**Low-profile digital servo**

**Who needs it and why**
- Our buyer supplies steering sets to a large maker of 1/10 scale cars, and its price is reopened every year. Builders of small robots will take the rest.
- They need a servo that turns a horn to a commanded angle, in cars too low for a full-height one.

**Goals**
- 0.84 N·m at stall and 600 degrees a second, at 7.4 V.
- Hold 0.25 N·m for long periods.
- 90 degrees for pulses of 1 to 2 ms; at least 160 degrees in all for robots.
- No more than 1.5 degrees of play at the horn.

**Must fit**
- Standard bay: opening 41.3 x 20.5 mm in a 2 mm plate, entered from above. Four standard 4.2 mm mounting places on 49.4 x 10 mm.
- Standard 25-tooth spline, 5.9 mm across, with at least 4 mm free for the horn. M3 horn screw, thread at least 5 mm deep.
- Steering link 20 mm from the output axis.
- Receiver supply of 6 to 7.4 V through a three-way JR-type plug rated 3 A, on a lead of at least 220 mm.

**Limits**
- Height from underside to spline top: 37 mm.
- Depth below the mounting face: 21 mm.
- Mass with lead: 50 g.
- Rain, puddles and mud must stay out.

**Volume and cost**
- 20,000 a year.
- Works cost of 12 euros or less, packed.

**Our means**
- We are a small servo maker with our own assembly and test benches. Suppliers within reach do plastics, rubber, castings, sheet metal, machining, gears, heat treatment, plating, printing and electronics.

# The design

**What the horn asks of the train**

At stall the link pulls with 0.84 / 0.020 = 42 N. The speed is 600 / 6 = 100 rpm. A small brushed motor runs near 20,000 rpm, so the train must reduce by about 200.

The price decides the motor. A coreless or brushless one would run cooler, but an iron-core brushed motor, 15 mm across and 16 long, is the cheap way to this torque. The bought one stalls at 6.3 mN·m and runs at 20,700 rpm at 7.4 V.

Heights below are from the servo's underside, and x runs from the middle of the case toward the output.

**Getting under 37 mm**

The usual layout puts the motor under a flat deck and all the gears above it. Here the motor's front face is at 18.8 mm, so that deck's top would be at 20.0. The output would rise with it, and the spline would end at 39.1 mm, which is too high.

Instead the deck's top lies at 14.3 mm and the motor stands up through it in a tower. Its pinion drives the highest wheel, and the train steps down to the output gear beside the tower. The spline ends at 33.4 mm. The roof is raised over the motor pinion, and the raised pad carries the label.

**Why four meshes and three pins**

A wheel on the last pin must pass the output hub. The pin is 9.0 mm from the output and the hub is 3.4 mm in radius, which leaves 5.6 mm. At module 0.3 that is about 36 teeth, or 4 : 1 against a 9-tooth pinion. Three such meshes give only 64 : 1.

Four give 33/9 x 35/9 x 34/10 x 36/9 = 194 : 1. The first three use module 0.3 and the last, most loaded one 0.4. The two pins nearest the output stand more than 12 mm from the motor's shaft, nearly twice what one mesh can bridge, so a third pin stands between. The pinions have positive profile shift, which thickens their roots, and the wheels have the same shift negative, which keeps the centre distances standard.

The motor must turn at 100 x 194 = 19,400 rpm, 6% under its free speed. Losses in lead and bridge leave about 6.1 mN·m at stall. With an estimated train efficiency of 0.72, the output gets 0.0061 x 194 x 0.72 = 0.85 N·m.

**Teeth, pins and their materials**

The last mesh carries 0.84 / 0.0072 = 117 N along the pitch circle, or 124 N along the line of action. The output gear is therefore hardened 42CrMo4 and the three compound pinions are case-hardened 16MnCr5. The third wheel sees about 45 N and is tempered 42CrMo4. The first two wheels see about 4 and 14 N, so free-cutting brass serves, at about 120 MPa in the tooth root against a yield near 300, and costs less to cut. All these wheels and pinions are turned and hobbed. Each wheel is pressed on its pinion's ground-down teeth, 0.03 mm tight.

The compound gears run greased on hardened pins of 1.47 mm. On the most loaded pin the last mesh bends 124 x 2.35 x 6.95 / 9.3 = 218 N·mm between the seats, or about 700 MPa. With the third mesh it is about 760 MPa. Hardened 100Cr6 yields above 1,500, so it carries a stall; fatigue has to be worked out. The pins are cut from wire and ground.

The middle case alone sets the pitch of the pins. If the top case had three round seats as well, the scatter between two mouldings would bind them. Only the most loaded pin has a round upper seat; the other two stand in slots 0.3 mm longer than they are wide, pointing at it.

**An output shaft held on both sides of its gear**

The lower ball bearing, 6 x 10 x 2.5, sits in a recess inside the output gear, on a boss of the deck. A bearing below the gear would add its 2.5 mm to the height. The upper one, 6 x 10 x 3, sits in the roof, 9.35 mm higher between centres.

The mesh puts 124 x 8.55 / 9.35 = 113 N on the lower bearing. A link at the very top of the spline adds 42 x 7.8 / 9.35 = 35 N at worst. The total is 148 N, against a static rating of 218 N.

The spline is parallel and 5.9 mm across, so the 6 mm upper bearing and the shaft seal slip over it. The output gear is metal injection moulded: spline, stop lug and sensor socket come from one tool, and turning, hobbing and grinding are left for the running faces. No such moulder is among our suppliers yet, so one must be found.

**Travel and feedback**

The controller allows 180 degrees, and a lug on the output hub meets the top case 5 degrees beyond each end. The lug points away from the gears at mid travel and never sweeps over the third wheel. It bears on 1.1 x 4.2 mm at a radius of 5.8 mm: 145 N / 4.62 mm² = 31 MPa on the plastic. Moist PA6-GF30 bears about 100, but a hit at full speed loads it more and is still to be calculated.

A potentiometer under the deck reads the output directly through the hollow bearing boss. A small nylon key joins its flatted shaft to the gear without play. Sensing at an earlier gear would leave the last mesh's play outside the loop.

**Three mouldings that go into the bay**

An aluminium middle section would take heat from the motor, but the price and the mass speak for three mouldings in PA6-GF30. The seams at 5.8 and 13.3 mm let the gears go in from above and the electronics from below. Most outer walls are drafted 0.5 to 1 degree; under the ears the end walls lean outward, and reach 40.9 mm in length.

The lead's grommet stands 1.2 mm proud, so the servo goes in lead end first, tipped by about 9 degrees. At that angle the case needs 40.8 / cos 9° = 41.3 mm. The cover's draft gives back 0.1 mm. This works only because the lead leaves low, at 3.3 mm.

**Keeping water out**

Rubber rings lie in both seams, round the shaft and under the four screw heads, all squeezed by about 20%. A moulded NBR grommet closes the cable exit and carries the lower seam's groove across it.

**One board and no inner wiring**

A 0.8 mm board lies under the motor and the potentiometer. Their five tabs pass through it and are soldered from its open underside, which saves five hand-fitted wires. The lead is the only cable: three 1.2 mm wires, about 250 mm long, bought with the plug crimped on. Stall current is about 2 A. The firmware must cut the drive to a third after 3 s of stall, and off when the controller reads over 70 °C.

**Assembly and service**

1. Potentiometer and motor go into the middle case from below, and the motor is screwed from above.
2. Pins, lower bearing, output gear and the three compound gears follow from above, then the upper bearing, seals and top case.
3. The board is soldered from below, the grommet and cover are added, and four 1.8 x 20 screws clamp all three mouldings.

For new gears, the side label is slit at the upper seam, the four screws come out and the top case lifts off.

**Check against the brief**

- Bay: the body fits, at 40.9 x 20.1 mm over its labels and flare. Tipping it through a 2 mm plate leaves only about 0.1 mm on nominal sizes, which the scatter of the mouldings could use up, so entry is to be tested; if it jams, the case must be shortened. A thicker plate needs a notch for the lead.
- Mounting places: met, four of 4.2 mm on 49.4 x 10.
- Height and depth: met, 33.4 mm and 18.6 mm.
- Spline and screw: met, 4.5 mm free and an M3 thread that reaches 6 mm deep.
- Link load: met at the lower, more loaded bearing, 148 N against 218 N, with the link no higher than the spline's top.
- Torque and speed: to be tested; worked out at 0.85 N·m, with 6% of speed in hand before friction. A shortfall takes a stronger motor.
- Lasting load: to be tested. The design aims at 0.28 N·m, but a sealed plastic case sheds heat poorly.
- Travel: 180 degrees in all fit between stops 190 apart. The 90 degrees for the standard pulses are set by firmware that is still to be written, so to be tested.
- Play: to be tested. Tooth backlash gives about 0.6 degrees; with the pins I estimate 1.
- Mass: met, 42 g.
- Water: to be tested.
- Supply and lead: met for 6 to 7.4 V and 250 mm. The 3 A plug is to be tested: reversing draws 2.5 A only if the firmware first brakes to a quarter of full speed, and about 4 A if not.
- Cost: not costed, so 12 euros is not shown; quotes for 20,000 a year, with packing, must be added up before release. The brushed motor, plastic case, brass wheels and wireless interior serve it.

Some weak spots stay open. There is no clutch or buffer, so a crash goes straight into the teeth; the buyer has yet to say whether the cars have a servo saver. The last mesh is highly stressed at stall, at an estimated 1,500 MPa of contact pressure on the pitch line. Hardened 42CrMo4 endures about 1,200, so for frequent stalls the gear must be wider. Under load the third mesh opens by about 0.1 mm, and its contact ratio falls to an estimated 1.05; if tolerances take it below 1, the pins need closer upper seats. There is no holding brake: the horn is free once power is off, and the buyer must be asked if that will do.

design.py (build123d, millimetres) builds the pieces and their assembly, and ends with product, the parts list, where each made piece names the folder of its shop programs. Its other words: bodies: what moves as one, the first standing still; joins: how the copies of a body hold; joints: a tree, each at 0 in the pose drawn; flexible: thin and springy; stops: copies that meet at the end of a range; couples: gears, screws, belts and cables; cables: drawn only; order: each copy with the way it comes from, and how far; show: about six seconds of the product at work; in_place: wound, tied or threaded where it sits; yearly: how many are made in a year; spec: the ratings, loads, sizes and flows of such a product; drives: what moves each axis; tools: tool points with their payload; tolerances: datums, sizes and fits that matter, by piece. Part 1 of 2:

FILE: design.py
"""Low-profile digital servo with metal gears: one output spline, 0.84 N m and 600 degrees a second at 7.4 V."""
import functools
import math

from build123d import *


# Case
LENGTH, WIDTH, CORNER_R = 40.8, 20.0, 1.2
LOWER_SEAM, UPPER_SEAM, SHOULDER, PLATFORM, PAD = 5.8, 13.3, 26.3, 27.1, 28.5
WALL, ROOF, DRAFT, SLIGHT_DRAFT = 1.1, 1.2, 1.0, 0.5
EDGE_R, INNER_R, SEAM_BREAK, LEAD_IN = 0.5, 0.3, 0.15, 0.3
PLATFORM_WIDTH, PAD_FROM, PAD_TO, PAD_SLOPE = 16.8, -17.2, -2.5, 16
RING_D, RING_TOP, COLLAR_D, COLLAR_TOP, SHAFT_HOLE_D = 12.8, 28.2, 9.6, 28.9, 6.2
BOSS_D, BOSS_TOP, BOSS_DISH = 4.0, 27.8, 0.1
LABEL_X, LABEL_LENGTH, LABEL_WIDTH, LABEL_R, LABEL_RECESS, FILM = -9.7, 10.2, 13.4, 1.0, 0.2, 0.1
SIDE_LABEL_LENGTH, SIDE_LABEL_HEIGHT, END_LABEL_D = 26.0, 9.0, 8.0  # they lie across the seams

# Ears, for a standard servo bay: 41.3 x 20.5 in a 2 mm plate, entered lead first; holes on 49.4 x 10
EAR_SPAN, EAR_WIDTH, EAR_UNDER, EAR_TOP, EAR_R = 54.4, 18.8, 18.6, 21.0, 1.0
MOUNT_PITCH_X, MOUNT_PITCH_Y, MOUNT_D, THROAT, THROAT_R = 49.4, 10.0, 4.2, 2.2, 0.4
RIB_WIDTH, RIB_TIP, RIB_HEIGHT, RIB_SLOPE, RIB_BLEND, EAR_BLEND = 2.2, 26.0, 2.4, 18, 0.3, 0.6

# Seams and case screws
SPIGOT, SPIGOT_PLAY = 1.0, 0.05
SEAL_CORD, SEAL_DEPTH, REBATE_WIDTH, GLAND_D = 0.5, 0.4, 0.6, 3.0  # the screws squeeze the rings at the seams and under their heads by 20%
SCREW_X, SCREW_Y, SCREW_D, SCREW_LENGTH = 17.8, 7.4, 1.8, 20
SCREW_CLEAR_D, SCREW_PILOT_D, SCREW_BOSS_D = 2.0, 1.45, 3.6
RELIEF_R, RELIEF_DEPTH = 2.0, 0.9
HEAD_SEAT_D, HEAD_SEAT, POST_R, CORNER_WALL = 3.6, 1.6, 1.9, 0.9
MIDDLE_WALL, BAY_FROM = 2.0, -5.0
DECK_TOP = UPPER_SEAM + SPIGOT
DECK_UNDER = DECK_TOP - ROOF
MIDDLE_UNDER = LOWER_SEAM - SPIGOT

# Gear train, 194 : 1. A mesh is module, pinion teeth, wheel teeth, the pinion's shift, which the wheel has negative, and the wheel's backlash.
# The backlash takes up the scatter of the moulded seats. It is widest at the motor, which is least well located; the output has 1 degree of play in all.
MESH_1, MESH_2 = (0.3, 9, 33, 0.45, 0.08), (0.3, 9, 35, 0.45, 0.05)
MESH_3, MESH_4 = (0.3, 10, 34, 0.4, 0.03), (0.4, 9, 36, 0.45, 0.04)
PRESSURE_ANGLE, PINION_BACKLASH, PINION_ADDENDUM, TOOTH_BREAK = 20, 0.01, 0.9, 0.1  # the pinions' tips are cut back to a land that bears hardening
OUTPUT_X, PIN_A_Y, PIN_B_Y = 10.9, 3.2, -3.3
FIRST_WHEEL_WIDTH, SECOND_WHEEL_WIDTH, THIRD_WHEEL_WIDTH, OUTPUT_WIDTH = 1.3, 1.3, 2.3, 4.1
OUTPUT_Z, WHEEL_GAP = 15.0, 0.5
THIRD_WHEEL_Z = OUTPUT_Z + OUTPUT_WIDTH + WHEEL_GAP
SECOND_WHEEL_Z = THIRD_WHEEL_Z + THIRD_WHEEL_WIDTH + WHEEL_GAP
FIRST_WHEEL_Z = SECOND_WHEEL_Z + SECOND_WHEEL_WIDTH + WHEEL_GAP
FIRST_BORE, SECOND_BORE, THIRD_BORE, PRESS = 2.5, 3.0, 3.5, 0.03  # the wheels' bores are reamed H7, and the pinions' seats ground h6
PINION_OVERHANG, END_PLAY = 0.2, 0.1
# The gear pins are ground under the least size of the pinions' bores with the wheels pressed on, and held to 0.05 in length
PIN_BORE, PIN_PLAY, LONG_PIN, SHORT_PIN, PIN_END_PLAY, PIN_BREAK = 1.5, 0.03, 15.8, 8, 0.15, 0.15
BORE_BAND, UPPER_SEAT_PLAY = 0.035, 0.02  # how far a pinion's bore may be over size once hardened, and the pins' play in the top case
PIN_BOSS_D, PIN_FLOOR, PIN_GRIP = 3.6, 10.9, 0.015
PIN_SLOT = 0.3  # in the top case pin B has a round seat; those of pins A and C are this much longer, along their line to pin B
PIN_ZONE, PILOT_ZONE = 0.11, 0.12  # position tolerances in the middle case: of the pins' seats, and of the bearing boss and the motor's pilot
PIN_D = PIN_BORE - PIN_PLAY
PIN_SEAT_D, PIN_UPPER_SEAT_D = PIN_D - PIN_GRIP, PIN_D + UPPER_SEAT_PLAY

# Output: the standard 25T servo spline, 5.9 across and parallel, with M3 for the horn screw
SPLINE_TEETH, SPLINE_D, SPLINE_ROOT_D, SPLINE_LAND, SPLINE_TOP, SPLINE_BREAK = 25, 5.9, 5.3, 0.1, 33.4, 0.4
HORN_THREAD, HORN_PITCH, HORN_THREAD_DEPTH, HORN_DRILL_DEPTH, HORN_SINK_D = 3.0, 0.5, 6.0, 7.2, 3.7
SPLINE_FROM, HUB_D, CORE_D, CORE_TOP, RECESS_RELIEF_D, RECESS_RELIEF = 28.0, 6.8, 3.4, 24.4, 9.2, 0.3
UPPER_BEARING, LOWER_BEARING, UPPER_BEARING_Z = (6, 10, 3), (6, 10, 2.5), 24.1  # MR106ZZ and MR106: bore, outside, width
# The rings are slip fits, trapped between shoulders; on the gear the plating leaves 0.004 of the play
BEARING_RING, BEARING_SLIP, PLATING = 0.5, 0.01, 0.003
JOURNAL_D, LOWER_SEAT_D = UPPER_BEARING[0] - BEARING_SLIP, LOWER_BEARING[1] + BEARING_SLIP
SHAFT_CORD, SHAFT_GROOVE_D, SHAFT_GROOVE_DEPTH = 1, 7.6, 1.15
RAMP_ANGLE = 20  # the spline's grooves run out on a cone, which leads the shaft ring onto the journal (ISO 3601-2); tumbling rounds its edges
# A lug on the output gear meets two buttresses of the top case, 5 degrees past the controller's travel
TRAVEL, STOP_ANGLE = 90, 95
LUG_WIDTH, LUG_REACH, LUG_TOP, STOP_FROM, STOP_TIP, STOP_ROOT = 2.0, 6.35, 23.8, 5.25, 1.4, 3.2
STOP_CORE_D, STOP_CORE_AT = 1.3, 8.25
KEY_D, KEY_FLATS, KEY_LENGTH, KEY_FLOOR, KEY_GRIP = 5.0, 4.2, 4.0, 0.8, 0.08
UPPER_SEAT_TOP = UPPER_BEARING_Z + UPPER_BEARING[2] + END_PLAY
KEY_Z = OUTPUT_Z + LOWER_BEARING[2] + RECESS_RELIEF

# Motor
MOTOR_D, MOTOR_LENGTH, MOTOR_FACE, MOTOR_BOSS_D, MOTOR_BOSS = 15.0, 16.0, 18.8, 5.0, 0.8
MOTOR_SHAFT_D, MOTOR_KNURL_D, MOTOR_PINION_LENGTH, MOTOR_PINION_Z = 1.5, 1.52, 2.4, 23.6  # only the knurl's crests bite into the pinion
MOTOR_SCREW_Y, MOTOR_SCREW_D, MOTOR_SCREW_LENGTH, MOTOR_SCREW_CLEAR_D = 5.0, 1.6, 3, 1.8
MOTOR_TAB_X, MOTOR_TAB_Y, MOTOR_TAB_WIDTH = 3.5, 4.5, 0.8
TOWER_D, TOWER_PLAY, TOWER_BREAK, POCKET_PLAY, PILOT_PLAY = 16.8, 0.2, 0.8, 0.1, 0.02
TOWER_TOP = MOTOR_FACE + ROOF

# Potentiometer
POT_SIZE, POT_HEIGHT, POT_COLLAR_D, POT_COLLAR, POT_SHAFT_D, POT_FLATS, POT_FLATS_LENGTH = 8.8, 4.5, 4.0, 1.2, 3.0, 2.0, 3.0
POT_TAB_PITCH, POT_TAB, POT_SCREW_Y, POT_SCREW_D, POT_SCREW_LENGTH, POT_PILOT_D = 2.5, 1.4, 6.25, 1.7, 4, 1.35
POT_LUG, POT_LUG_WIDTH, POT_LEG_WIDTH, POT_TAB_WIDTH = 0.6, 3.2, 1.4, 0.7
POT_Z = DECK_UNDER - END_PLAY - POT_HEIGHT

# Board: it seats on the motor's end cap and on the shoulders of the potentiometer's legs, and their five tabs are soldered from below
BOARD_END, BOARD_THICK, BOARD_PLAY, LEDGE, LEDGE_XS = 17.8, 0.8, 0.3, 1.0, (0.0, 13.0)
TAB_THICK, TAB_LENGTH, LEAD_PAD_X, LEAD_PAD_PITCH = 0.3, 1.2, 13.8, 2.0
BOARD_TOP = MOTOR_FACE - MOTOR_LENGTH
BOARD_Z = BOARD_TOP - BOARD_THICK

# Lead, grommet, plug and tie
WIRE_D = 1.2
LEAD_Z, NOTCH_WIDTH, NOTCH_FLOOR, NOTCH_DRAFT = 3.3, 5.4, 2.0, 3  # the lead leaves low, so that the case can be tipped into its bay
GROMMET_FLANGE, GROMMET_NOSE, NOSE_HEIGHT, GROMMET_SQUEEZE, WIRE_GRIP, WIRE_WEB = 0.9, 1.2, 2.3, 0.15, 0.1, 0.4
PLUG_LENGTH, PLUG_THICK, PLUG_WIDTH, PLUG_PITCH = 14.0, 2.6, 7.9, 2.54  # JR receiver plug, for 0.64 square pins
PLUG_REAR, PLUG_CAVITY, PLUG_NOSE, PLUG_WINDOW = 5.0, 1.8, 0.8, (5.6, 9.0, 10.6)
PLUG_AT, PLUG_TURN, PLUG_LEAN = (-5.9, -45.8, 4.12), -25, -10
TIE_AT, TIE_TURN, TIE_WIDTH, TIE_FOIL = (-14.7, -39.9, 0), -50, 3.6, 0.2
# The coil, from the ear to the plug: the middle of the ribbon, which stands on edge
COIL_Z = TIE_FOIL + 1.5 * WIRE_D + 0.2
DESCENT = [(34.4, -4.2, 3.2), (35.6, -9.8, 3.1), (34.2, -17.9, 3.0), (30.9, -25.7, 2.8), (26.1, -32.5, 2.6), (21.4, -37.7, 2.5), (16.0, -41.9, 2.3)]
LOOPS = [(10.9, -44.1), (5.4, -44.9), (0.4, -44.6), (-4.4, -43.4), (-8.5, -41.9), (-12.4, -39.1), (-15.1, -35.3), (-17.2, -29.9), (-19.4, -24.2),
         (-22.2, -20.0), (-25.8, -18.4), (-29.6, -19.4), (-31.8, -23.6), (-30.4, -28.9), (-27.3, -32.3), (-19.6, -38.6), (-13.9, -44.4),
         (-11.1, -49.2), (-8.9, -53.6), (-5.2, -57.0), (-1.8, -55.0), (-3.7, -51.1), (-8.9, -46.6), (-12.6, -43.0), (-18.5, -37.3),
         (-23.0, -33.5), (-27.4, -30.3), (-30.0, -25.2), (-27.4, -20.9), (-23.8, -22.0), (-21.3, -25.5), (-19.1, -31.0), (-16.6, -36.2), (-13.8, -39.9)]
COIL = DESCENT + [(x, y, COIL_Z) for x, y in LOOPS] + [(-10.0, -43.0, 2.9)]

ABOVE, BELOW = (0, 0, 1), (0, 0, -1)
BOTTOM = (Align.CENTER, Align.CENTER, Align.MIN)


def centres(mesh):
    return mesh[0] * (mesh[1] + mesh[2]) / 2


def next_axis(axis, mesh, y):
    """The axis that lies one centre distance toward the motor end, at that y."""
    return (axis[0] - math.sqrt(centres(mesh) ** 2 - (y - axis[1]) ** 2), y)


OUTPUT = (OUTPUT_X, 0)
PIN_B = next_axis(OUTPUT, MESH_4, PIN_B_Y)
PIN_A = next_axis(PIN_B, MESH_3, PIN_A_Y)
PIN_C = next_axis(PIN_A, MESH_2, 0)
MOTOR = next_axis(PIN_C, MESH_1, 0)
SCREWS = [(sx * SCREW_X, sy * SCREW_Y) for sx in (-1, 1) for sy in (-1, 1)]
MOTOR_SCREWS = [(MOTOR[0], side * MOTOR_SCREW_Y) for side in (-1, 1)]
POT_SCREWS = [(OUTPUT_X, side * POT_SCREW_Y) for side in (-1, 1)]
POT_LEG_X = TAB_THICK / 2 - POT_SIZE / 2 - POT_TAB
PADS = {  # the board's soldered holes: x, y, diameter
    "lead": [(LEAD_PAD_X, k * LEAD_PAD_PITCH, 0.9) for k in (-1, 0, 1)],
    "motor": [(MOTOR[0] + MOTOR_TAB_X, k * MOTOR_TAB_Y, 1.1) for k in (-1, 1)],
    "pot": [(OUTPUT_X + POT_LEG_X, k * POT_TAB_PITCH, 1.0) for k in (-1, 0, 1)],
}

# A compound gear: the mesh that drives it, the mesh that it drives, the wheel's underside, width and bore, the pinion's lower end
FIRST = (MESH_1, MESH_2, FIRST_WHEEL_Z, FIRST_WHEEL_WIDTH, FIRST_BORE, SECOND_WHEEL_Z - PINION_OVERHANG)
SECOND = (MESH_2, MESH_3, SECOND_WHEEL_Z, SECOND_WHEEL_WIDTH, SECOND_BORE, THIRD_WHEEL_Z - PINION_OVERHANG)
THIRD = (MESH_3, MESH_4, THIRD_WHEEL_Z, THIRD_WHEEL_WIDTH, THIRD_BORE, OUTPUT_Z - PINION_OVERHANG)


# A tooth form: module, teeth, shift, backlash, and the addendum in modules
def pinion_of(mesh):
    return mesh[0], mesh[1], mesh[3], PINION_BACKLASH, PINION_ADDENDUM


def wheel_of(mesh):
    return mesh[0], mesh[2], -mesh[3], mesh[4], 1


def tip_d(form):
    module, count, shift, _, addendum = form
    return module * (count + 2 * addendum + 2 * shift)


def lean(height, angle):
    return height * math.tan(math.radians(angle))


def polar(radius, angle):
    return radius * math.cos(angle), radius * math.sin(angle)


def teeth(module, count, shift, backlash, addendum):
    """Involute teeth, one on +x. The tips stand a little proud: the turned blank gives their diameter."""
    pressure = math.radians(PRESSURE_ANGLE)
    pitch_r = module * count / 2
    base_r, root_r, tip_r = pitch_r * math.cos(pressure), pitch_r + module * (shift - 1.25), pitch_r + module * (shift + addendum + 0.05)
    thick = module * (math.pi / 2 + 2 * shift * math.tan(pressure)) - backlash

    def half(radius):
        roll = math.acos(min(base_r / radius, 1))
        return thick / (2 * pitch_r) + math.tan(pressure) - pressure - math.tan(roll) + roll

    start_r, step = max(base_r, root_r), 2 * math.pi / count
    radii = [start_r + (tip_r - start_r) * k / 4 for k in range(5)]
    with BuildLine(mode=Mode.PRIVATE) as tooth:
        for side in (-1, 1):
            Spline(*[polar(r, side * half(r)) for r in radii])
            if start_r > root_r:
                Line(polar(root_r, side * half(start_r)), polar(start_r, side * half(start_r)))
        Line(polar(tip_r, -half(tip_r)), polar(tip_r, half(tip_r)))
        ThreePointArc(polar(root_r, half(start_r)), polar(root_r, step / 2), polar(root_r, step - half(start_r)))
    return Face(Wire([edge.rotate(Axis.Z, 360 * k / count) for k in range(count) for edge in tooth.edges()]))


def section(points):
    """A half section to revolve about z, from (radius, z) corners."""
    with BuildSketch(Plane.XZ, mode=Mode.PRIVATE) as half:
        Polygon(*points, align=None)
    return half.sketch


def outline(z, inset=0.0):
    """The case's plan at that height, drawn in all round."""
    with BuildSketch(Plane.XY.offset(z), mode=Mode.PRIVATE) as plan:
        RectangleRounded(LENGTH - 2 * inset, WIDTH - 2 * inset, max(CORNER_R - inset, 0.6))
    return plan.sketch


def circles(z, places, d):
    with BuildSketch(Plane.XY.offset(z), mode=Mode.PRIVATE) as rounds:
        with Locations(*places):
            Circle(d / 2)
    return rounds.sketch


def double_d(z, d, flats):
    with BuildSketch(Plane.XY.offset(z), mode=Mode.PRIVATE) as plan:
        Circle(d / 2)
        Rectangle(flats, 2 * d, mode=Mode.INTERSECT)
    return plan.sketch


def corners(z, radius):
    """The four corners round the case screws, running out past the walls."""
    with BuildSketch(Plane.XY.offset(z), mode=Mode.PRIVATE) as plan:
        with GridLocations(2 * (SCREW_X + 2), 2 * (SCREW_Y + 2), 2, 2):
            RectangleRounded(2 * radius + 4, 2 * radius + 4, radius)
    return plan.sketch


def room(z, inset, post_r):
    """The free plan inside the walls, between the screw posts."""
    with BuildSketch(Plane.XY.offset(z), mode=Mode.PRIVATE) as plan:
        Rectangle(LENGTH - 2 * inset, WIDTH - 2 * inset)
        add(corners(0, post_r), mode=Mode.SUBTRACT)
        fillet([corner for corner in plan.vertices() if max(abs(corner.X) - LENGTH / 2, abs(corner.Y) - WIDTH / 2) > -inset - 0.01], EDGE_R)
    return plan.sketch


def platform_plan(z, start, width):
    """A strip from x = start that ends in a half circle about the output."""
    half = width / 2
    with BuildSketch(Plane.XY.offset(z), mode=Mode.PRIVATE) as plan:
        with BuildLine():
            Polyline((OUTPUT_X, half), (start, half), (start, -half), (OUTPUT_X, -half))
            ThreePointArc((OUTPUT_X, -half), (OUTPUT_X + half, 0), (OUTPUT_X, half))
        make_face()
    return plan.sketch


def drafted(plan, height, angle):
    """A plan extruded up, or down if the height is negative; its sides lean in by the angle, or out if that is negative."""
    way, solids = ABOVE if height > 0 else BELOW, []
    for face in plan.faces():
        with BuildPart(mode=Mode.PRIVATE) as block:
            extrude(face, abs(height), dir=way)
            sides = [side for side in block.faces() if abs(side.normal_at().Z) < 0.5]
            draft(sides, Plane(face.center(), z_dir=way), angle)
        solids.append(block.solid())
    return solids


def lead_in(d, z, way, size=LEAD_IN):
    """The chamfer at the mouth of a bore that runs from z up (1) or down (-1)."""
    with BuildPart(mode=Mode.PRIVATE) as cone:
        revolve(section([(0, z), (d / 2 + size, z), (d / 2 - size, z + 2 * way * size), (0, z + 2 * way * size)]), Axis.Z)
    return cone.part


def top_edges(builder):
    return builder.edges().group_by(Axis.Z)[-1]


def button(d, top, edge_r, dish=0.0):
    """A round step on the platform."""
    with BuildPart(mode=Mode.PRIVATE) as step:
        add(drafted(circles(PLATFORM - 0.2, [(0, 0)], d + 0.1), top - PLATFORM + 0.2, 3))
        fillet(top_edges(step), edge_r)
        if dish:
            rim = d / 2 - edge_r - 0.15
            with BuildSketch(Plane.XZ):
                with BuildLine():
                    TangentArc((0, top - dish), (rim, top), tangent=(1, 0))
                    Polyline((rim, top), (0, top), (0, top - dish))
                make_face()
            revolve(axis=Axis.Z, mode=Mode.SUBTRACT)
    return step.part


def ear_rib():
    """The rounded rib that slopes down the +x ear."""
    root = LENGTH / 2 - WALL
    with BuildPart(mode=Mode.PRIVATE) as rib:
        with BuildSketch(Plane.XY.offset(EAR_TOP - 1), mode=Mode.PRIVATE) as plan:
            SlotCenterPoint((root, 0), (RIB_TIP - RIB_WIDTH / 2, 0), RIB_WIDTH + 0.1)
        add(drafted(plan.sketch, 6, 2))
        split(bisect_by=Plane((LENGTH / 2, 0, EAR_TOP + RIB_HEIGHT), z_dir=(lean(1, RIB_SLOPE), 0, 1)), keep=Keep.BOTTOM)
        fillet(rib.faces().sort_by(Axis.Z)[-1].edges(), 0.8)
        split(bisect_by=Plane.YZ.offset(root))
    return rib.part


def ears():
    """Both ears, as one plate through the case, with the four open holes."""
    with BuildPart(mode=Mode.PRIVATE) as plate:
        with BuildSketch(Plane.XY.offset(EAR_UNDER), mode=Mode.PRIVATE) as plan:
            RectangleRounded(EAR_SPAN, EAR_WIDTH, EAR_R)
        add(drafted(plan.sketch, EAR_TOP - EAR_UNDER, DRAFT))
        fillet(top_edges(plate), 0.35)
        with BuildSketch(Plane.XY.offset(EAR_UNDER), mode=Mode.PRIVATE) as plan:
            with Locations((MOUNT_PITCH_X / 2, MOUNT_PITCH_Y / 2), (MOUNT_PITCH_X / 2, -MOUNT_PITCH_Y / 2)):
                Circle(MOUNT_D / 2)
                Rectangle(MOUNT_D, THROAT, align=(Align.MIN, Align.CENTER))
            fillet(plan.vertices().filter_by_position(Axis.X, MOUNT_PITCH_X / 2, EAR_SPAN / 2 - 0.5), THROAT_R)
        slots = drafted(plan.sketch, EAR_TOP - EAR_UNDER + 0.1, -DRAFT)
        with PolarLocations(0, 2):
            add(slots, mode=Mode.SUBTRACT)
    return plate.part


@functools.cache
def top_skin():
    """The top case's outside, as one solid."""
    with BuildPart(mode=Mode.PRIVATE) as platform:
        add(drafted(platform_plan(SHOULDER, LABEL_X, PLATFORM_WIDTH), PLATFORM - SHOULDER, PAD_SLOPE))
        fillet(top_edges(platform), EDGE_R)
    with BuildPart(mode=Mode.PRIVATE) as pad:
        with BuildSketch(Plane.XY.offset(SHOULDER), mode=Mode.PRIVATE) as plan:
            with Locations(((PAD_FROM + PAD_TO) / 2, 0)):
                RectangleRounded(PAD_TO - PAD_FROM, PLATFORM_WIDTH, 1.4)
        add(drafted(plan.sketch, PAD - SHOULDER, PAD_SLOPE))
        fillet(top_edges(pad), EDGE_R)
        with BuildSketch(Plane.XY.offset(PAD), mode=Mode.PRIVATE) as plan:
            with Locations((LABEL_X, 0)):
                RectangleRounded(LABEL_LENGTH + 0.4, LABEL_WIDTH + 0.3, LABEL_R)
        add(drafted(plan.sketch, -LABEL_RECESS, 10), mode=Mode.SUBTRACT)
    with BuildPart(mode=Mode.PRIVATE) as skin:
        add(drafted(outline(UPPER_SEAM), SHOULDER - UPPER_SEAM, SLIGHT_DRAFT))
        fillet(top_edges(skin), EDGE_R)
        add(ears())
        roots = [edge for edge in skin.edges(Select.NEW) if edge.center().Z > EAR_UNDER + 0.1]
        fillet(roots, EAR_BLEND)
        with BuildSketch(Plane.XZ):  # under the ears the end walls draft the other way
            flare = LENGTH / 2 + lean(EAR_UNDER - UPPER_SEAM, SLIGHT_DRAFT)
            Polygon((-LENGTH / 2, UPPER_SEAM), (LENGTH / 2, UPPER_SEAM), (flare, EAR_UNDER), (-flare, EAR_UNDER), align=None)
        extrude(amount=WIDTH / 2 - CORNER_R - 0.1, both=True)
        add(platform.part)
        add(pad.part)
        with Locations(OUTPUT):
            add(button(RING_D, RING_TOP, EDGE_R))
            add(button(COLLAR_D, COLLAR_TOP, 0.4))
        with Locations(PIN_A, PIN_B):
            add(button(BOSS_D, BOSS_TOP, 0.4, BOSS_DISH))
        with PolarLocations(0, 2):
            add(ear_rib())
        fillet(skin.edges(Select.NEW), RIB_BLEND)
    return skin.part


def bearing_to(a, b):
    return math.degrees(math.atan2(b[1] - a[1], b[0] - a[0]))


def pin_seat(z, place, width):
    """A gear pin's seat in the top case, in plan. The slots ease the mouldings' scatter in pitch, and their flanks bear the teeth's drive.
    The teeth push pin A away from pin B, so it stands in the far end of its slot, which holds the third mesh together."""
    with BuildSketch(Plane.XY.offset(z), mode=Mode.PRIVATE) as plan:
        if place == PIN_B:
            with Locations(place):
                Circle(width / 2)
        else:
            with Locations(Location(place, bearing_to(place, PIN_B)) * Pos(PIN_SLOT / 2 if place == PIN_A else 0, 0)):
                SlotCenterToCenter(PIN_SLOT, width)
    return plan.sketch


def pin_lead_in(z, place, size=0.2):
    return drafted(pin_seat(z, place, PIN_UPPER_SEAT_D + 2 * size), 2 * size, 45)


def stop_buttress(side):
    """Its face meets the output gear's lug; it stands clear of the upper bearing's way in, and widens toward the side wall, where it is cored."""
    face, wall = LUG_WIDTH / 2, WIDTH / 2 - WALL / 2
    with BuildSketch(Plane.XY.offset(THIRD_WHEEL_Z), mode=Mode.PRIVATE) as plan:
        with Locations(Location(OUTPUT, side * STOP_ANGLE)):
            corners = [(STOP_FROM, face), (wall, face), (wall, face + STOP_ROOT), (STOP_FROM, face + STOP_TIP)]
            Polygon(*[(along, side * across) for along, across in corners][::side], align=None)
    with BuildPart(mode=Mode.PRIVATE) as buttress:
        add(drafted(plan.sketch, PLATFORM - THIRD_WHEEL_Z, -SLIGHT_DRAFT))
        with Locations(Location(OUTPUT, side * STOP_ANGLE)):
            core = circles(THIRD_WHEEL_Z, [(STOP_CORE_AT, side * (face + STOP_TIP))], STOP_CORE_D)
            add(drafted(core, SHOULDER - ROOF - THIRD_WHEEL_Z, SLIGHT_DRAFT), mode=Mode.SUBTRACT)
    return buttress.part


def make_top_case():
    seat_d = UPPER_BEARING[1]
    first_top, second_top, third_top = (gear[2] + gear[3] + END_PLAY for gear in (FIRST, SECOND, THIRD))
    bosses = ((PIN_C, first_top, MOTOR_FACE + SHORT_PIN), (PIN_A, first_top + 2 * END_PLAY, PIN_FLOOR + LONG_PIN), (PIN_B, second_top + 2 * END_PLAY, PIN_FLOOR + LONG_PIN))
    half_bosses = ((PIN_A, second_top, PIN_C), (PIN_B, third_top, PIN_A))
    with BuildPart(mode=Mode.PRIVATE) as chamber:  # the gear chamber
        add(drafted(room(DECK_TOP, WALL, SCREW_BOSS_D / 2), SHOULDER - ROOF - DECK_TOP, SLIGHT_DRAFT))
        fillet(top_edges(chamber), INNER_R)
        # the screw bosses give way to the motor tower
        add(drafted(circles(DECK_TOP, [MOTOR], TOWER_D + 2 * TOWER_PLAY), TOWER_TOP + TOWER_PLAY - DECK_TOP, SLIGHT_DRAFT))
        add(drafted(platform_plan(SHOULDER - ROOF, PAD_FROM + ROOF, PLATFORM_WIDTH - 1.5 * ROOF), PLATFORM - SHOULDER, PAD_SLOPE))
        with BuildSketch(Plane.XY.offset(PLATFORM - ROOF), mode=Mode.PRIVATE) as plan:
            with Locations(((PAD_FROM + PAD_TO) / 2, 0)):
                RectangleRounded(PAD_TO - PAD_FROM - 3.2, PLATFORM_WIDTH - 3.2, 1)
        add(drafted(plan.sketch, PAD - LABEL_RECESS - PLATFORM, PAD_SLOPE))
        # bearing housing, stops, and pin bosses with their lead-ins
        add(drafted(circles(UPPER_BEARING_Z, [OUTPUT], seat_d + 2 * ROOF), 3, -DRAFT), mode=Mode.SUBTRACT)
        for side in (-1, 1):
            add(stop_buttress(side), mode=Mode.SUBTRACT)
        for place, under, _ in bosses:
            add(drafted(circles(under, [place], PIN_BOSS_D), PAD - under, -DRAFT), mode=Mode.SUBTRACT)
            add(pin_lead_in(under, place))
        # half bosses reach past the neighbouring wheel and hold the lower gears down; each fills its half of the lead-in above, and has its own
        for place, under, beside in half_bosses:
            with BuildSketch(Plane.XY.offset(under), mode=Mode.PRIVATE) as plan:
                with Locations(Location(place, bearing_to(beside, place))):
                    Circle(PIN_BOSS_D / 2 - 0.1)
                    Rectangle(PIN_BOSS_D, PIN_BOSS_D, align=(Align.MAX, Align.CENTER), mode=Mode.SUBTRACT)
            add(drafted(plan.sketch, PLATFORM - WALL / 2 - under, -SLIGHT_DRAFT), mode=Mode.SUBTRACT)
            add(pin_lead_in(under, place))
    with BuildPart() as case:
        add(top_skin())
        add(chamber.part, mode=Mode.SUBTRACT)
        # seat for the spigot, rebate for the seam ring, pilots for the case screws
        extrude(outline(UPPER_SEAM, WALL), SPIGOT, mode=Mode.SUBTRACT)
        extrude(outline(UPPER_SEAM, WALL - REBATE_WIDTH), SEAL_DEPTH, mode=Mode.SUBTRACT)
        add(drafted(circles(DECK_TOP, SCREWS, SCREW_PILOT_D + 0.1), SHOULDER - ROOF - DECK_TOP, SLIGHT_DRAFT), mode=Mode.SUBTRACT)
        with Locations(*SCREWS):
            add(lead_in(SCREW_PILOT_D + 0.1, DECK_TOP, 1, 0.2), mode=Mode.SUBTRACT)
        # bearing seat, gland and shaft hole; the gland's lead-in opens wider than the shaft ring
        extrude(circles(UPPER_BEARING_Z, [OUTPUT], seat_d), UPPER_SEAT_TOP - UPPER_BEARING_Z, mode=Mode.SUBTRACT)
        extrude(circles(UPPER_SEAT_TOP, [OUTPUT], SHAFT_GROOVE_D), SHAFT_GROOVE_DEPTH, mode=Mode.SUBTRACT)
        extrude(circles(UPPER_SEAT_TOP, [OUTPUT], SHAFT_HOLE_D), COLLAR_TOP - UPPER_SEAT_TOP, mode=Mode.SUBTRACT)
        with Locations(OUTPUT):
            add(lead_in(seat_d, UPPER_BEARING_Z, 1, 0.2), mode=Mode.SUBTRACT)
            add(lead_in(SHAFT_GROOVE_D, UPPER_SEAT_TOP, 1), mode=Mode.SUBTRACT)
        # pin seats
        for place, _, pin_top in bosses:
            extrude(pin_seat(THIRD_WHEEL_Z, place, PIN_UPPER_SEAT_D), pin_top + PIN_END_PLAY - THIRD_WHEEL_Z, mode=Mode.SUBTRACT)
    return case.part


def make_middle_case():
    bore, bearing_top = LOWER_BEARING[0] - BEARING_SLIP, OUTPUT_Z + LOWER_BEARING[2] - END_PLAY
    with BuildPart(mode=Mode.PRIVATE) as bay:  # the room for the electronics
        with BuildSketch(Plane.XY.offset(MIDDLE_UNDER), mode=Mode.PRIVATE) as plan:
            add(room(0, MIDDLE_WALL, POST_R))
            with Locations((BAY_FROM, 0)):
                Rectangle(LENGTH, WIDTH, align=(Align.MAX, Align.CENTER), mode=Mode.SUBTRACT)
            with Locations(MOTOR):
                Circle(TOWER_D / 2 + 0.1, mode=Mode.SUBTRACT)
            fillet([corner for corner in plan.vertices() if corner.X < BAY_FROM + 0.01], 0.4)
        add(drafted(plan.sketch, DECK_UNDER - MIDDLE_UNDER, SLIGHT_DRAFT))
        fillet(top_edges(bay), INNER_R)
        add(drafted(circles(PIN_FLOOR - 0.9, [PIN_A, PIN_B], PIN_BOSS_D), DECK_TOP - PIN_FLOOR, -DRAFT), mode=Mode.SUBTRACT)
        # two cheeks take the potentiometer between them, and carry its screws
        with BuildSketch(Plane.XY.offset(POT_Z + POT_LUG), mode=Mode.PRIVATE) as plan:
            with Locations(OUTPUT):
                Rectangle(2 * POT_SCREW_D + 0.6, WIDTH)
                Rectangle(POT_SIZE, POT_SIZE + 0.2, mode=Mode.SUBTRACT)
        add(drafted(plan.sketch, POT_HEIGHT, -SLIGHT_DRAFT), mode=Mode.SUBTRACT)
    with BuildPart() as case:
        add(drafted(outline(UPPER_SEAM), LOWER_SEAM - UPPER_SEAM, SLIGHT_DRAFT))
        chamfer(top_edges(case) + case.edges().group_by(Axis.Z)[0], SEAM_BREAK)
        # spigots for the top case and the bottom cover
        extrude(outline(MIDDLE_UNDER, WALL + SPIGOT_PLAY), DECK_TOP - MIDDLE_UNDER)
        chamfer(top_edges(case) + case.edges().group_by(Axis.Z)[0], SEAM_BREAK)
        # motor tower, pin posts and bearing boss
        add(drafted(circles(DECK_TOP, [MOTOR], TOWER_D), TOWER_TOP - DECK_TOP, SLIGHT_DRAFT))
        chamfer(top_edges(case), TOWER_BREAK)  # clears the third wheel, and leads the top case on
        posts = ((PIN_C, MOTOR_FACE, FIRST[5] - END_PLAY), (PIN_A, DECK_TOP, SECOND[5] - END_PLAY), (PIN_B, DECK_TOP, THIRD[5] - END_PLAY))
        for place, foot, top in posts:
            add(drafted(circles(foot, [place], PIN_BOSS_D), top - foot, DRAFT))
        add(drafted(circles(DECK_TOP, [OUTPUT], LOWER_BEARING[0] + 2 * BEARING_RING + 0.1), OUTPUT_Z - DECK_TOP, 8))
        extrude(circles(OUTPUT_Z, [OUTPUT], bore), bearing_top - OUTPUT_Z)
        chamfer(case.edges().filter_by_position(Axis.Z, bearing_top - 0.01, bearing_top + 0.01).filter_by(GeomType.CIRCLE), 0.2)
        add(bay.part, mode=Mode.SUBTRACT)
        # motor pocket, pilot and screw holes
        add(drafted(circles(MOTOR_FACE, [MOTOR], MOTOR_D + POCKET_PLAY), MIDDLE_UNDER - MOTOR_FACE, -SLIGHT_DRAFT), mode=Mode.SUBTRACT)
        extrude(circles(MOTOR_FACE, [MOTOR], MOTOR_BOSS_D + PILOT_PLAY), ROOF, mode=Mode.SUBTRACT)
        extrude(circles(MOTOR_FACE, MOTOR_SCREWS, MOTOR_SCREW_CLEAR_D), ROOF, mode=Mode.SUBTRACT)
        with Locations(MOTOR):
            add(lead_in(MOTOR_BOSS_D, MOTOR_FACE, 1, 0.2), mode=Mode.SUBTRACT)
        # pin seats
        for (place, _, top), floor in zip(posts, (MOTOR_FACE, PIN_FLOOR, PIN_FLOOR)):
            extrude(circles(floor, [place], PIN_SEAT_D), top - floor, mode=Mode.SUBTRACT)
            with Locations(place):
                add(lead_in(PIN_SEAT_D, top, -1, 0.15), mode=Mode.SUBTRACT)
        # the potentiometer's shaft, collar and screws
        add(drafted(circles(bearing_top, [OUTPUT], POT_SHAFT_D + 0.2), DECK_UNDER - bearing_top, -SLIGHT_DRAFT), mode=Mode.SUBTRACT)
        extrude(circles(DECK_UNDER, [OUTPUT], POT_COLLAR_D + POCKET_PLAY), POT_COLLAR, mode=Mode.SUBTRACT)
        with Locations(OUTPUT):
            add(lead_in(POT_COLLAR_D, DECK_UNDER, 1), mode=Mode.SUBTRACT)
        add(drafted(circles(POT_Z + POT_LUG, POT_SCREWS, POT_PILOT_D), POT_HEIGHT - POT_LUG + 0.1, SLIGHT_DRAFT), mode=Mode.SUBTRACT)
        # case screw holes
        add(drafted(circles(DECK_TOP, SCREWS, SCREW_CLEAR_D - 0.1), MIDDLE_UNDER - DECK_TOP, -SLIGHT_DRAFT), mode=Mode.SUBTRACT)
    return case.part


@functools.cache
def cover_skin():
    """The bottom cover's outside, as one solid."""
    with BuildPart(mode=Mode.PRIVATE) as skin:
        add(drafted(outline(LOWER_SEAM), -LOWER_SEAM, DRAFT))
        fillet(skin.edges().group_by(Axis.Z)[0], 0.3)
        add(drafted(corners(0, RELIEF_R), RELIEF_DEPTH, DRAFT), mode=Mode.SUBTRACT)
        add(drafted(circles(HEAD_SEAT, SCREWS, HEAD_SEAT_D), -HEAD_SEAT, -DRAFT), mode=Mode.SUBTRACT)
        extrude(circles(HEAD_SEAT, SCREWS, GLAND_D), SEAL_DEPTH, mode=Mode.SUBTRACT)  # glands for the rings under the screw heads
    return skin.part


def notch(x, grown, top):
    """The section of the grommet's notch, which opens upward, grown at its sides and floor."""
    floor, half = NOTCH_FLOOR - grown, NOTCH_WIDTH / 2 + grown
    mouth = half + lean(top - floor, NOTCH_DRAFT)
    with BuildSketch(Plane.YZ.offset(x), mode=Mode.PRIVATE) as cut:
        Polygon((-half, floor), (half, floor), (mouth, top), (-mouth, top), align=None)
    return cut.sketch


def make_bottom_cover():
    inner = WIDTH / 2 - WALL
    with BuildPart(mode=Mode.PRIVATE) as tray:
        add(drafted(room(MIDDLE_UNDER, WALL, POST_R), ROOF - MIDDLE_UNDER, DRAFT))
        fillet(tray.edges().group_by(Axis.Z)[0], INNER_R)
        add(drafted(corners(0, RELIEF_R + CORNER_WALL), HEAD_SEAT + CORNER_WALL, DRAFT), mode=Mode.SUBTRACT)
        # ledges back the board against a knock
        with BuildSketch(Plane.XY.offset(BOARD_Z - END_PLAY), mode=Mode.PRIVATE) as plan:
            with Locations(*[(x, side * inner) for x in LEDGE_XS for side in (-1, 1)]):
                Rectangle(LEDGE, 2 * LEDGE)
        add(drafted(plan.sketch, -BOARD_Z, -DRAFT), mode=Mode.SUBTRACT)
    with BuildPart() as cover:
        add(cover_skin())
        add(tray.part, mode=Mode.SUBTRACT)
        # seat for the spigot, rebate for the seam ring, screw holes
        extrude(outline(LOWER_SEAM, WALL), -SPIGOT, mode=Mode.SUBTRACT)
        extrude(outline(LOWER_SEAM, WALL - REBATE_WIDTH), -SEAL_DEPTH, mode=Mode.SUBTRACT)
        add(drafted(circles(HEAD_SEAT, SCREWS, SCREW_CLEAR_D), MIDDLE_UNDER - HEAD_SEAT, -SLIGHT_DRAFT), mode=Mode.SUBTRACT)
        extrude(notch(LENGTH / 2 - 2 * WALL, 0, LOWER_SEAM), 3 * WALL, dir=(1, 0, 0), mode=Mode.SUBTRACT)  # for the grommet
    return cover.part


def broken(r0, r1, z0, z1, size=TOOTH_BREAK):
    """A ring's half section, its four edges broken."""
    return [(r0, z0 + size), (r0 + size, z0), (r1 - size, z0), (r1, z0 + size), (r1, z1 - size), (r1 - size, z1), (r0 + size, z1), (r0, z1 - size)]


def toothed(blank, form):
    """A turned blank with teeth from end to end."""
    with BuildPart() as gear:
        revolve(section(blank), Axis.Z)
        extrude(teeth(*form), max(z for _, z in blank), dir=ABOVE, mode=Mode.INTERSECT)
    return gear.part


def wheel(gear):
    mesh, _, _, width, bore, _ = gear
    return toothed(broken(bore / 2, tip_d(wheel_of(mesh)) / 2, 0, width), wheel_of(mesh))


def pinion(gear):
    """It is case hardened. Its upper end is ground down through the teeth, and the wheel is pressed on their stumps."""
    _, mesh, wheel_z, width, bore, foot = gear
    tip, seat, hole, shoulder, edge = tip_d(pinion_of(mesh)) / 2, (bore + PRESS) / 2, PIN_BORE / 2, wheel_z - foot, TOOTH_BREAK
    top = shoulder + width
    return toothed([(hole, edge), (hole + edge, 0), (tip - edge, 0), (tip, edge), (tip, shoulder), (seat, shoulder), (seat, top - edge), (seat - edge, top), (hole, top)],
                   pinion_of(mesh))


def make_first_wheel():
    return wheel(FIRST)


def make_second_wheel():
    return wheel(SECOND)


def make_third_wheel():
    return wheel(THIRD)


def make_first_pinion():
    return pinion(FIRST)


def make_second_pinion():
    return pinion(SECOND)


def make_third_pinion():
    return pinion(THIRD)


def make_motor_pinion():
    return toothed(broken(MOTOR_SHAFT_D / 2, tip_d(pinion_of(MESH_1)) / 2, 0, MOTOR_PINION_LENGTH), pinion_of(MESH_1))


def pin(length):
    with BuildPart() as dowel:
        Cylinder(PIN_D / 2, length, align=BOTTOM)
        chamfer(dowel.edges().filter_by(GeomType.CIRCLE), PIN_BREAK)
    return dowel.part


def make_long_pin():
    return pin(LONG_PIN)


def make_short_pin():
    return pin(SHORT_PIN)


def serrations():
    """The spline's 25 teeth in plan."""
    pitch, land = 2 * math.pi / SPLINE_TEETH, SPLINE_LAND / SPLINE_D
    tooth = ((SPLINE_D, -land), (SPLINE_D, land), (SPLINE_ROOT_D, pitch / 2 - land), (SPLINE_ROOT_D, pitch / 2 + land))
    return [polar(d / 2, k * pitch + turn) for k in range(SPLINE_TEETH) for d, turn in tooth]


def output_spline():
    """The serrations, with their chamfered end; z = 0 is the gear's underside."""
    foot, top = SPLINE_FROM - OUTPUT_Z, SPLINE_TOP - OUTPUT_Z
    with BuildPart(mode=Mode.PRIVATE) as spline:
        with BuildSketch(Plane.XY.offset(foot)):
            Polygon(*serrations(), align=None)
        extrude(amount=top - foot)
        rim = SPLINE_D / 2 - SPLINE_BREAK
        revolve(section([(rim, top), (rim + 1, top - 1), (rim + 1, top)]), Axis.Z, mode=Mode.SUBTRACT)
    return spline.part


def ramp_z(d):
    """Where the shaft ring's lead-in has that diameter, over the gear's underside."""
    return SPLINE_FROM - OUTPUT_Z + (JOURNAL_D - d) / 2 / lean(1, RAMP_ANGLE)


def output_journal(d):
    """The journal at that diameter, and the lead-in from under the spline's roots; z = 0 is the gear's underside."""
    shoulder, nose = UPPER_BEARING_Z - OUTPUT_Z, SPLINE_ROOT_D - LEAD_IN
    with BuildPart(mode=Mode.PRIVATE) as journal:
        revolve(section([(0, shoulder), (d / 2, shoulder), (d / 2, ramp_z(d)), (nose / 2, ramp_z(nose)), (0, ramp_z(nose))]), Axis.Z)
    return journal.part


def output_hub():
    """The moulded hub, with the stop lug on its +x side; z = 0 is the gear's underside."""
    with BuildPart(mode=Mode.PRIVATE) as hub:
        add(drafted(circles(OUTPUT_WIDTH, [(0, 0)], HUB_D), UPPER_BEARING_Z - OUTPUT_Z - OUTPUT_WIDTH, SLIGHT_DRAFT))
        with BuildSketch(Plane.XY.offset(OUTPUT_WIDTH), mode=Mode.PRIVATE) as plan:
            Rectangle(LUG_REACH, LUG_WIDTH, align=(Align.MIN, Align.CENTER))
        add(drafted(plan.sketch, LUG_TOP - OUTPUT_Z - OUTPUT_WIDTH, SLIGHT_DRAFT))
    return hub.part


def make_output_gear():
    """Gear, hub, journal and spline in one; z = 0 is the gear's underside."""
    tip, edge, top = tip_d(wheel_of(MESH_4)) / 2, 2 * TOOTH_BREAK, SPLINE_TOP - OUTPUT_Z
    with BuildPart() as gear:
        # the wheel
        revolve(section([(0, 0), (tip - edge, 0), (tip, edge), (tip, OUTPUT_WIDTH - edge), (tip - edge, OUTPUT_WIDTH), (0, OUTPUT_WIDTH)]), Axis.Z)
        extrude(teeth(*wheel_of(MESH_4)), OUTPUT_WIDTH, dir=ABOVE, mode=Mode.INTERSECT)
        # hub and journal
        add(output_hub())
        add(output_journal(JOURNAL_D))
        add(output_spline())
        # horn screw
        core = (HORN_THREAD - HORN_PITCH) / 2
        revolve(section([(0, top), (HORN_SINK_D / 2, top), (HORN_THREAD / 2, top - (HORN_SINK_D - HORN_THREAD) / 2), (HORN_THREAD / 2, top - HORN_THREAD_DEPTH),
                         (core, top - HORN_THREAD_DEPTH), (core, top - HORN_DRILL_DEPTH), (0, top - HORN_DRILL_DEPTH - lean(core, 20))]), Axis.Z, mode=Mode.SUBTRACT)
        # lower bearing seat, its relief and the key's socket
        for d, depth in ((LOWER_SEAT_D, LOWER_BEARING[2]), (RECESS_RELIEF_D, KEY_Z - OUTPUT_Z)):
            Cylinder(d / 2, depth, align=BOTTOM, mode=Mode.SUBTRACT)
        extrude(double_d(KEY_Z - OUTPUT_Z, KEY_D, KEY_FLATS), KEY_LENGTH, mode=Mode.SUBTRACT)
        add(drafted(circles(0, [(0, 0)], CORE_D), CORE_TOP - OUTPUT_Z, SLIGHT_DRAFT), mode=Mode.SUBTRACT)
        add(lead_in(LOWER_SEAT_D, 0, 1, 0.2), mode=Mode.SUBTRACT)
    return gear.part


def make_sensor_key():
    """Its outer flats set the potentiometer's centre to the stop lug; its inner flats grip the shaft without play.
    Its closed end carries the gate, whose vestige stands free in the output gear's hollow core."""
    with BuildPart() as key:
        extrude(double_d(0, KEY_D + KEY_GRIP, KEY_FLATS), KEY_LENGTH)
        chamfer(top_edges(key), LEAD_IN)
        extrude(double_d(0, POT_SHAFT_D + POCKET_PLAY, POT_FLATS - KEY_GRIP), KEY_LENGTH - KEY_FLOOR, mode=Mode.SUBTRACT)
        chamfer(key.faces().sort_by(Axis.Z)[0].inner_wires()[0].edges(), 0.2)
    return key.part


def ribbon_hole():
    """Three bores that hug the wires, and the slit for the webs between them."""
    with BuildSketch(Plane.YZ, mode=Mode.PRIVATE) as hole:
        with Locations((0, LEAD_Z)):
            with GridLocations(WIRE_D, 0, 3, 1):
                Circle(WIRE_D / 2 - WIRE_GRIP)
            Rectangle(2 * WIRE_D, WIRE_WEB)
    return hole.sketch


def make_grommet():
    """Squeezed into the cover's notch by the middle case, it carries the seam ring's rebate across; x = 0 is the end wall."""
    under, inside, width = NOTCH_FLOOR - GROMMET_SQUEEZE, -WALL - SPIGOT_PLAY, NOTCH_WIDTH + 2 * GROMMET_FLANGE
    with BuildPart() as grommet:
        extrude(notch(inside, GROMMET_SQUEEZE, LOWER_SEAM + WIRE_GRIP), -inside, dir=(1, 0, 0))
        with Locations((REBATE_WIDTH - WALL, 0, LOWER_SEAM - SEAL_DEPTH)):
            Box(WALL, width, SPIGOT, align=(Align.MAX, Align.CENTER, Align.MIN), mode=Mode.SUBTRACT)
        with BuildSketch(Plane.YZ.offset(inside)):
            with Locations((0, under)):
                RectangleRounded(width, MIDDLE_UNDER + WIRE_GRIP - under, 0.5, align=(Align.CENTER, Align.MIN))
        extrude(amount=-GROMMET_FLANGE)
        with BuildSketch(Plane.YZ):
            with Locations((0, LEAD_Z)):
                RectangleRounded(width, NOSE_HEIGHT, 0.6)
        extrude(amount=GROMMET_NOSE, taper=3)
        extrude(ribbon_hole(), amount=5, both=True, mode=Mode.SUBTRACT)
    return grommet.part


def make_board():
    """A half-round notch finds the motor's rear boss."""
    with BuildPart() as board:
        with BuildSketch() as plan:
            with Locations((MOTOR[0], 0)):
                Rectangle(BOARD_END - MOTOR[0], WIDTH - 2 * (WALL + BOARD_PLAY), align=(Align.MIN, Align.CENTER))
                Circle(MOTOR_BOSS_D / 2 + POCKET_PLAY, mode=Mode.SUBTRACT)
            add(corners(0, RELIEF_R + CORNER_WALL + BOARD_PLAY), mode=Mode.SUBTRACT)
            fillet([corner for corner in plan.vertices() if corner.X < MOTOR[0] + 0.01 or abs(corner.Y) > WIDTH / 2 - WALL - BOARD_PLAY - 0.01], EDGE_R)
        extrude(amount=BOARD_THICK)
        for x, y, d in (pad for pads in PADS.values() for pad in pads):
            with Locations((x, y)):
                Cylinder(d / 2, BOARD_THICK, align=BOTTOM, mode=Mode.SUBTRACT)
    return board.part


def make_top_label():
    with BuildPart() as label:
        with BuildSketch():
            RectangleRounded(LABEL_LENGTH, LABEL_WIDTH, LABEL_R)
        extrude(amount=FILM)
    return label.part


def make_side_label():
    with BuildPart() as label:
        with BuildSketch():
            RectangleRounded(SIDE_LABEL_LENGTH, SIDE_LABEL_HEIGHT, LABEL_R / 2)
        extrude(amount=FILM)
    return label.part


def make_end_label():
    with BuildPart() as label:
        Cylinder(END_LABEL_D / 2, FILM, align=BOTTOM)
    return label.part

# Bought parts

def make_motor():  # z = 0 is the front face
    with BuildPart() as can:
        extrude(circles(0, [(0, 0)], MOTOR_D), -MOTOR_LENGTH)
        fillet(top_edges(can), 0.3)
        extrude(circles(-MOTOR_LENGTH - MOTOR_BOSS, [(0, 0)], MOTOR_BOSS_D), MOTOR_LENGTH + 2 * MOTOR_BOSS)
        with Locations(*[(MOTOR_TAB_X, side * MOTOR_TAB_Y, -MOTOR_LENGTH - TAB_LENGTH) for side in (-1, 1)]):
            Box(TAB_THICK, MOTOR_TAB_WIDTH, TAB_LENGTH, align=BOTTOM)
        extrude(circles(MOTOR_BOSS, [(0, 0)], MOTOR_SHAFT_D + 0.04), -MOTOR_LENGTH - MOTOR_BOSS - 0.4, mode=Mode.SUBTRACT)
        extrude(circles(-2.6, [(0, 0)], 10.4), 4 - MOTOR_LENGTH, mode=Mode.SUBTRACT)
        extrude(circles(0, [(0, y) for _, y in MOTOR_SCREWS], MOTOR_SCREW_D), -2.4, mode=Mode.SUBTRACT)
    return can.part


def make_rotor():
    with BuildPart() as rotor:
        extrude(circles(-MOTOR_LENGTH - 0.3, [(0, 0)], MOTOR_SHAFT_D), MOTOR_LENGTH + 0.3 + MOTOR_PINION_Z + MOTOR_PINION_LENGTH - MOTOR_FACE)
        chamfer(top_edges(rotor), 0.15)
        extrude(circles(MOTOR_PINION_Z - MOTOR_FACE, [(0, 0)], MOTOR_KNURL_D), MOTOR_PINION_LENGTH - 0.4)
        extrude(circles(-2.7, [(0, 0)], 10), 4.2 - MOTOR_LENGTH)
    return rotor.part


def make_potentiometer():  # z = 0 is its underside
    with BuildPart() as pot:
        with BuildSketch():
            RectangleRounded(POT_SIZE, POT_SIZE, 0.6)
        extrude(amount=POT_HEIGHT)
        with BuildSketch():
            SlotCenterToCenter(2 * POT_SCREW_Y, POT_LUG_WIDTH, rotation=90)
            with Locations((0, POT_SCREW_Y), (0, -POT_SCREW_Y)):
                Circle(POT_SCREW_D / 2 + 0.1, mode=Mode.SUBTRACT)
        extrude(amount=POT_LUG)
        Cylinder(POT_COLLAR_D / 2, POT_HEIGHT + POT_COLLAR, align=BOTTOM)
        for k in (-1, 0, 1):  # three legs, bent down to the board
            with Locations((-(POT_SIZE + POT_TAB) / 2, k * POT_TAB_PITCH, POT_LUG)):
                Box(POT_TAB, POT_LEG_WIDTH, TAB_THICK, align=BOTTOM)
            with Locations((POT_LEG_X, k * POT_TAB_PITCH, BOARD_TOP - POT_Z)):
                Box(TAB_THICK, POT_LEG_WIDTH, POT_Z + POT_LUG - BOARD_TOP, align=BOTTOM)
                Box(TAB_THICK, POT_TAB_WIDTH, TAB_LENGTH, align=(Align.CENTER, Align.CENTER, Align.MAX))
        extrude(circles(1, [(0, 0)], POT_SHAFT_D + 0.06), POT_HEIGHT + POT_COLLAR, mode=Mode.SUBTRACT)
        extrude(circles(1, [(0, 0)], POT_SIZE - 2), 2, mode=Mode.SUBTRACT)
    return pot.part


def make_wiper():
    flats_from = KEY_Z - POT_Z - 0.2
    with BuildPart() as wiper:
        extrude(circles(1.05, [(0, 0)], POT_SIZE - 2.4), 1.9)
        extrude(circles(1.05, [(0, 0)], POT_SHAFT_D), flats_from - 1.05)
        extrude(double_d(flats_from, POT_SHAFT_D, POT_FLATS), POT_FLATS_LENGTH)
        chamfer(top_edges(wiper), 0.2)
    return wiper.part


def bearing_ring(size, outer):
    bore, outside, width = size
    land = bore / 2 + BEARING_RING
    with BuildPart() as ring:
        if outer:
            cage, rim = land + 0.03, outside / 2 - 0.35
            revolve(section([(cage, 0.15), (rim, 0.15), (rim, 0), (outside / 2 - 0.1, 0), (outside / 2, 0.1), (outside / 2, width - 0.1),
                             (outside / 2 - 0.1, width), (rim, width), (rim, width - 0.15), (cage, width - 0.15)]), Axis.Z)
        else:
            revolve(section(broken(bore / 2, land, 0, width)), Axis.Z)
    return ring.part


def screw(d, length, head_d, head, point=0.0):
    """A pan head with a cross recess; the shank points to -z."""
    with BuildPart() as part:
        Cylinder(head_d / 2, head, align=BOTTOM)
        fillet(top_edges(part), 0.5 * head)
        tip = point or 0.2
        revolve(section([(0, 0), (d / 2, 0), (d / 2, tip - length), (d / 10 if point else d / 2 - tip, -length), (0, -length)]), Axis.Z)
        with BuildSketch(Plane.XZ.offset(-0.1 * d)):
            Polygon((-0.5 * d, head), (0.5 * d, head), (0.15 * d, 0.3 * head), (-0.15 * d, 0.3 * head), align=None)
        slot = extrude(amount=0.2 * d, mode=Mode.PRIVATE)
        with PolarLocations(0, 2, angular_range=180):
            add(slot, mode=Mode.SUBTRACT)
    return part.part


def make_shaft_ring():
    with BuildPart() as ring:
        Torus((UPPER_BEARING[0] + SHAFT_GROOVE_D) / 4, SHAFT_CORD / 2)
    return ring.part


def make_screw_ring():
    with BuildPart() as ring:
        Torus((SCREW_D + SEAL_CORD) / 2, SEAL_CORD / 2)
    return ring.part


def make_seam_ring():  # stretched round the spigot
    path = outline(0, WALL + (SPIGOT_PLAY - REBATE_WIDTH) / 2).wire()
    with BuildPart() as ring:
        with BuildSketch(Plane(path @ 0, z_dir=path % 0)):
            Circle(SEAL_CORD / 2)
        sweep(path=path)
    return ring.part


def make_plug():
    """x runs from the wires' end to the nose; the latch fingers face -y."""
    ways = [(0, k * PLUG_PITCH) for k in (-1, 0, 1)]
    finger_from, finger_to, window_to = PLUG_WINDOW
    with BuildPart() as plug:
        with BuildSketch(Plane.YZ):
            Rectangle(PLUG_THICK, PLUG_WIDTH)
        extrude(amount=PLUG_REAR)
        with BuildSketch(Plane.YZ.offset(PLUG_REAR)) as nose:
            Rectangle(PLUG_THICK, PLUG_WIDTH)
            chamfer(nose.vertices().group_by(Axis.X)[-1], 0.5)
        extrude(amount=PLUG_LENGTH - PLUG_REAR)
        with BuildSketch(Plane.YZ):
            with Locations(*ways):
                Rectangle(PLUG_CAVITY, PLUG_CAVITY)
        extrude(amount=PLUG_LENGTH - PLUG_NOSE, mode=Mode.SUBTRACT)
        with BuildSketch(Plane.YZ.offset(PLUG_LENGTH)):
            with Locations(*ways):
                Rectangle(1.3, 1.3)
        extrude(amount=-PLUG_NOSE, taper=18, mode=Mode.SUBTRACT)
        with BuildSketch(Plane.XZ):
            with Locations(*[(finger_from, z) for _, z in ways]):
                Rectangle(window_to - finger_from, PLUG_CAVITY, align=(Align.MIN, Align.CENTER))
                Rectangle(finger_to - finger_from, PLUG_CAVITY - 0.6, align=(Align.MIN, Align.CENTER), mode=Mode.SUBTRACT)
        extrude(amount=PLUG_THICK, mode=Mode.SUBTRACT)
        with Locations(*[(finger_to - 0.4, -PLUG_CAVITY / 2 + 0.15, z) for _, z in ways]):
            Box(0.8, 0.3, PLUG_CAVITY - 0.6)
    return plug.part


def make_contact():
    socket_from, socket_to = PLUG_WINDOW[1], PLUG_LENGTH - PLUG_NOSE
    with BuildPart() as contact:
        with BuildSketch(Plane.YZ.offset(socket_from)):
            Rectangle(PLUG_CAVITY - 0.05, PLUG_CAVITY - 0.05)
        extrude(amount=socket_to - socket_from)
        with BuildSketch(Plane.YZ.offset(PLUG_REAR / 2)):
            with Locations((0.25, 0)):
                RectangleRounded(1.2, 1.5, 0.4)
        extrude(amount=socket_from - PLUG_REAR / 2)
        with BuildSketch(Plane.YZ.offset(socket_to)):
            Rectangle(0.64, 0.64)
        extrude(amount=socket_from + 0.3 - socket_to, mode=Mode.SUBTRACT)
    return contact.part


def make_tie():
    """Two turns of foil round the four passes of the lead, which run along x, and the twist between them."""
    with BuildPart() as tie:
        for x, y, span, high in ((-TIE_WIDTH / 2 - 0.1, 0.2, 9.4, 4.8), (TIE_WIDTH / 2 + 0.1, 0.1, 7.2, 5.2)):
            with BuildSketch(Plane.YZ.offset(x)):
                with Locations((y, high / 2)):
                    RectangleRounded(span, high, 1.0)
                    RectangleRounded(span - 2 * TIE_FOIL, high - 2 * TIE_FOIL, 1.0 - TIE_FOIL, mode=Mode.SUBTRACT)
            extrude(amount=TIE_WIDTH / 2 - 0.1, both=True)
            with Locations(Location((x + 0.6, y, high + 0.1), (90, 0, 0))):  # the wire in the foil
                Cylinder(0.2, span - 2.4)
        Box(1, 5, TIE_FOIL, align=BOTTOM)
        for k in range(7):
            with BuildSketch(Plane.XZ.offset(3.4 + 0.5 * k)):
                with Locations((1.4 - 0.2 * k, 3.4)):
                    Ellipse(1.2, 0.5, rotation=35 * k)
        loft()
    return tie.part


# Each pinion shows a tooth to its wheel, and each wheel a gap
def pinion_at(axis, z, toward):
    return Location((*axis, z), bearing_to(axis, toward))


def wheel_at(axis, z, mesh, driver):
    return Location((*axis, z), bearing_to(axis, driver) + 180 / mesh[2])


THIRD_PINION_TURN = bearing_to(PIN_B, OUTPUT) + (180 + bearing_to(OUTPUT, PIN_B) * MESH_4[2]) / MESH_4[1]
PLUG = Location(PLUG_AT, PLUG_TURN) * Rot(PLUG_LEAN, 0, 0)
SIDE_LABEL_Z = (LOWER_SEAM + UPPER_SEAM) / 2

if __name__ == "__main__":
    case_screw = screw(SCREW_D, SCREW_LENGTH, 3.4, 1.5, point=1.4)
    motor_screw = screw(MOTOR_SCREW_D, MOTOR_SCREW_LENGTH, 3.2, 1.3)
    pot_screw = screw(POT_SCREW_D, POT_SCREW_LENGTH, 3.2, 1.4, point=1.3)
    long_pin, seam_ring, screw_ring, contact = make_long_pin(), make_seam_ring(), make_screw_ring(), make_contact()
    assembly = Compound(children=[
        Location((0, 0, 0)) * make_middle_case(),  # Middle case-1
        Location((0, 0, 0)) * make_top_case(),  # Top case-1
        Location((0, 0, 0)) * make_bottom_cover(),  # Bottom cover-1
        Location((*OUTPUT, OUTPUT_Z)) * make_output_gear(),  # Output gear-1
        Location((*OUTPUT, KEY_Z)) * make_sensor_key(),  # Sensor key-1
        Location((*PIN_B, THIRD[5]), THIRD_PINION_TURN) * make_third_pinion(),  # Third pinion-1
        wheel_at(PIN_B, THIRD_WHEEL_Z, MESH_3, PIN_A) * make_third_wheel(),  # Third wheel-1
        pinion_at(PIN_A, SECOND[5], PIN_B) * make_second_pinion(),  # Second pinion-1
        wheel_at(PIN_A, SECOND_WHEEL_Z, MESH_2, PIN_C) * make_second_wheel(),  # Second wheel-1
        pinion_at(PIN_C, FIRST[5], PIN_A) * make_first_pinion(),  # First pinion-1
        wheel_at(PIN_C, FIRST_WHEEL_Z, MESH_1, MOTOR) * make_first_wheel(),  # First wheel-1
        pinion_at(MOTOR, MOTOR_PINION_Z, PIN_C) * make_motor_pinion(),  # Motor pinion-1
        *[Location((*place, PIN_FLOOR)) * long_pin for place in (PIN_A, PIN_B)],  # Long pin
        Location((*PIN_C, MOTOR_FACE)) * make_short_pin(),  # Short pin-1
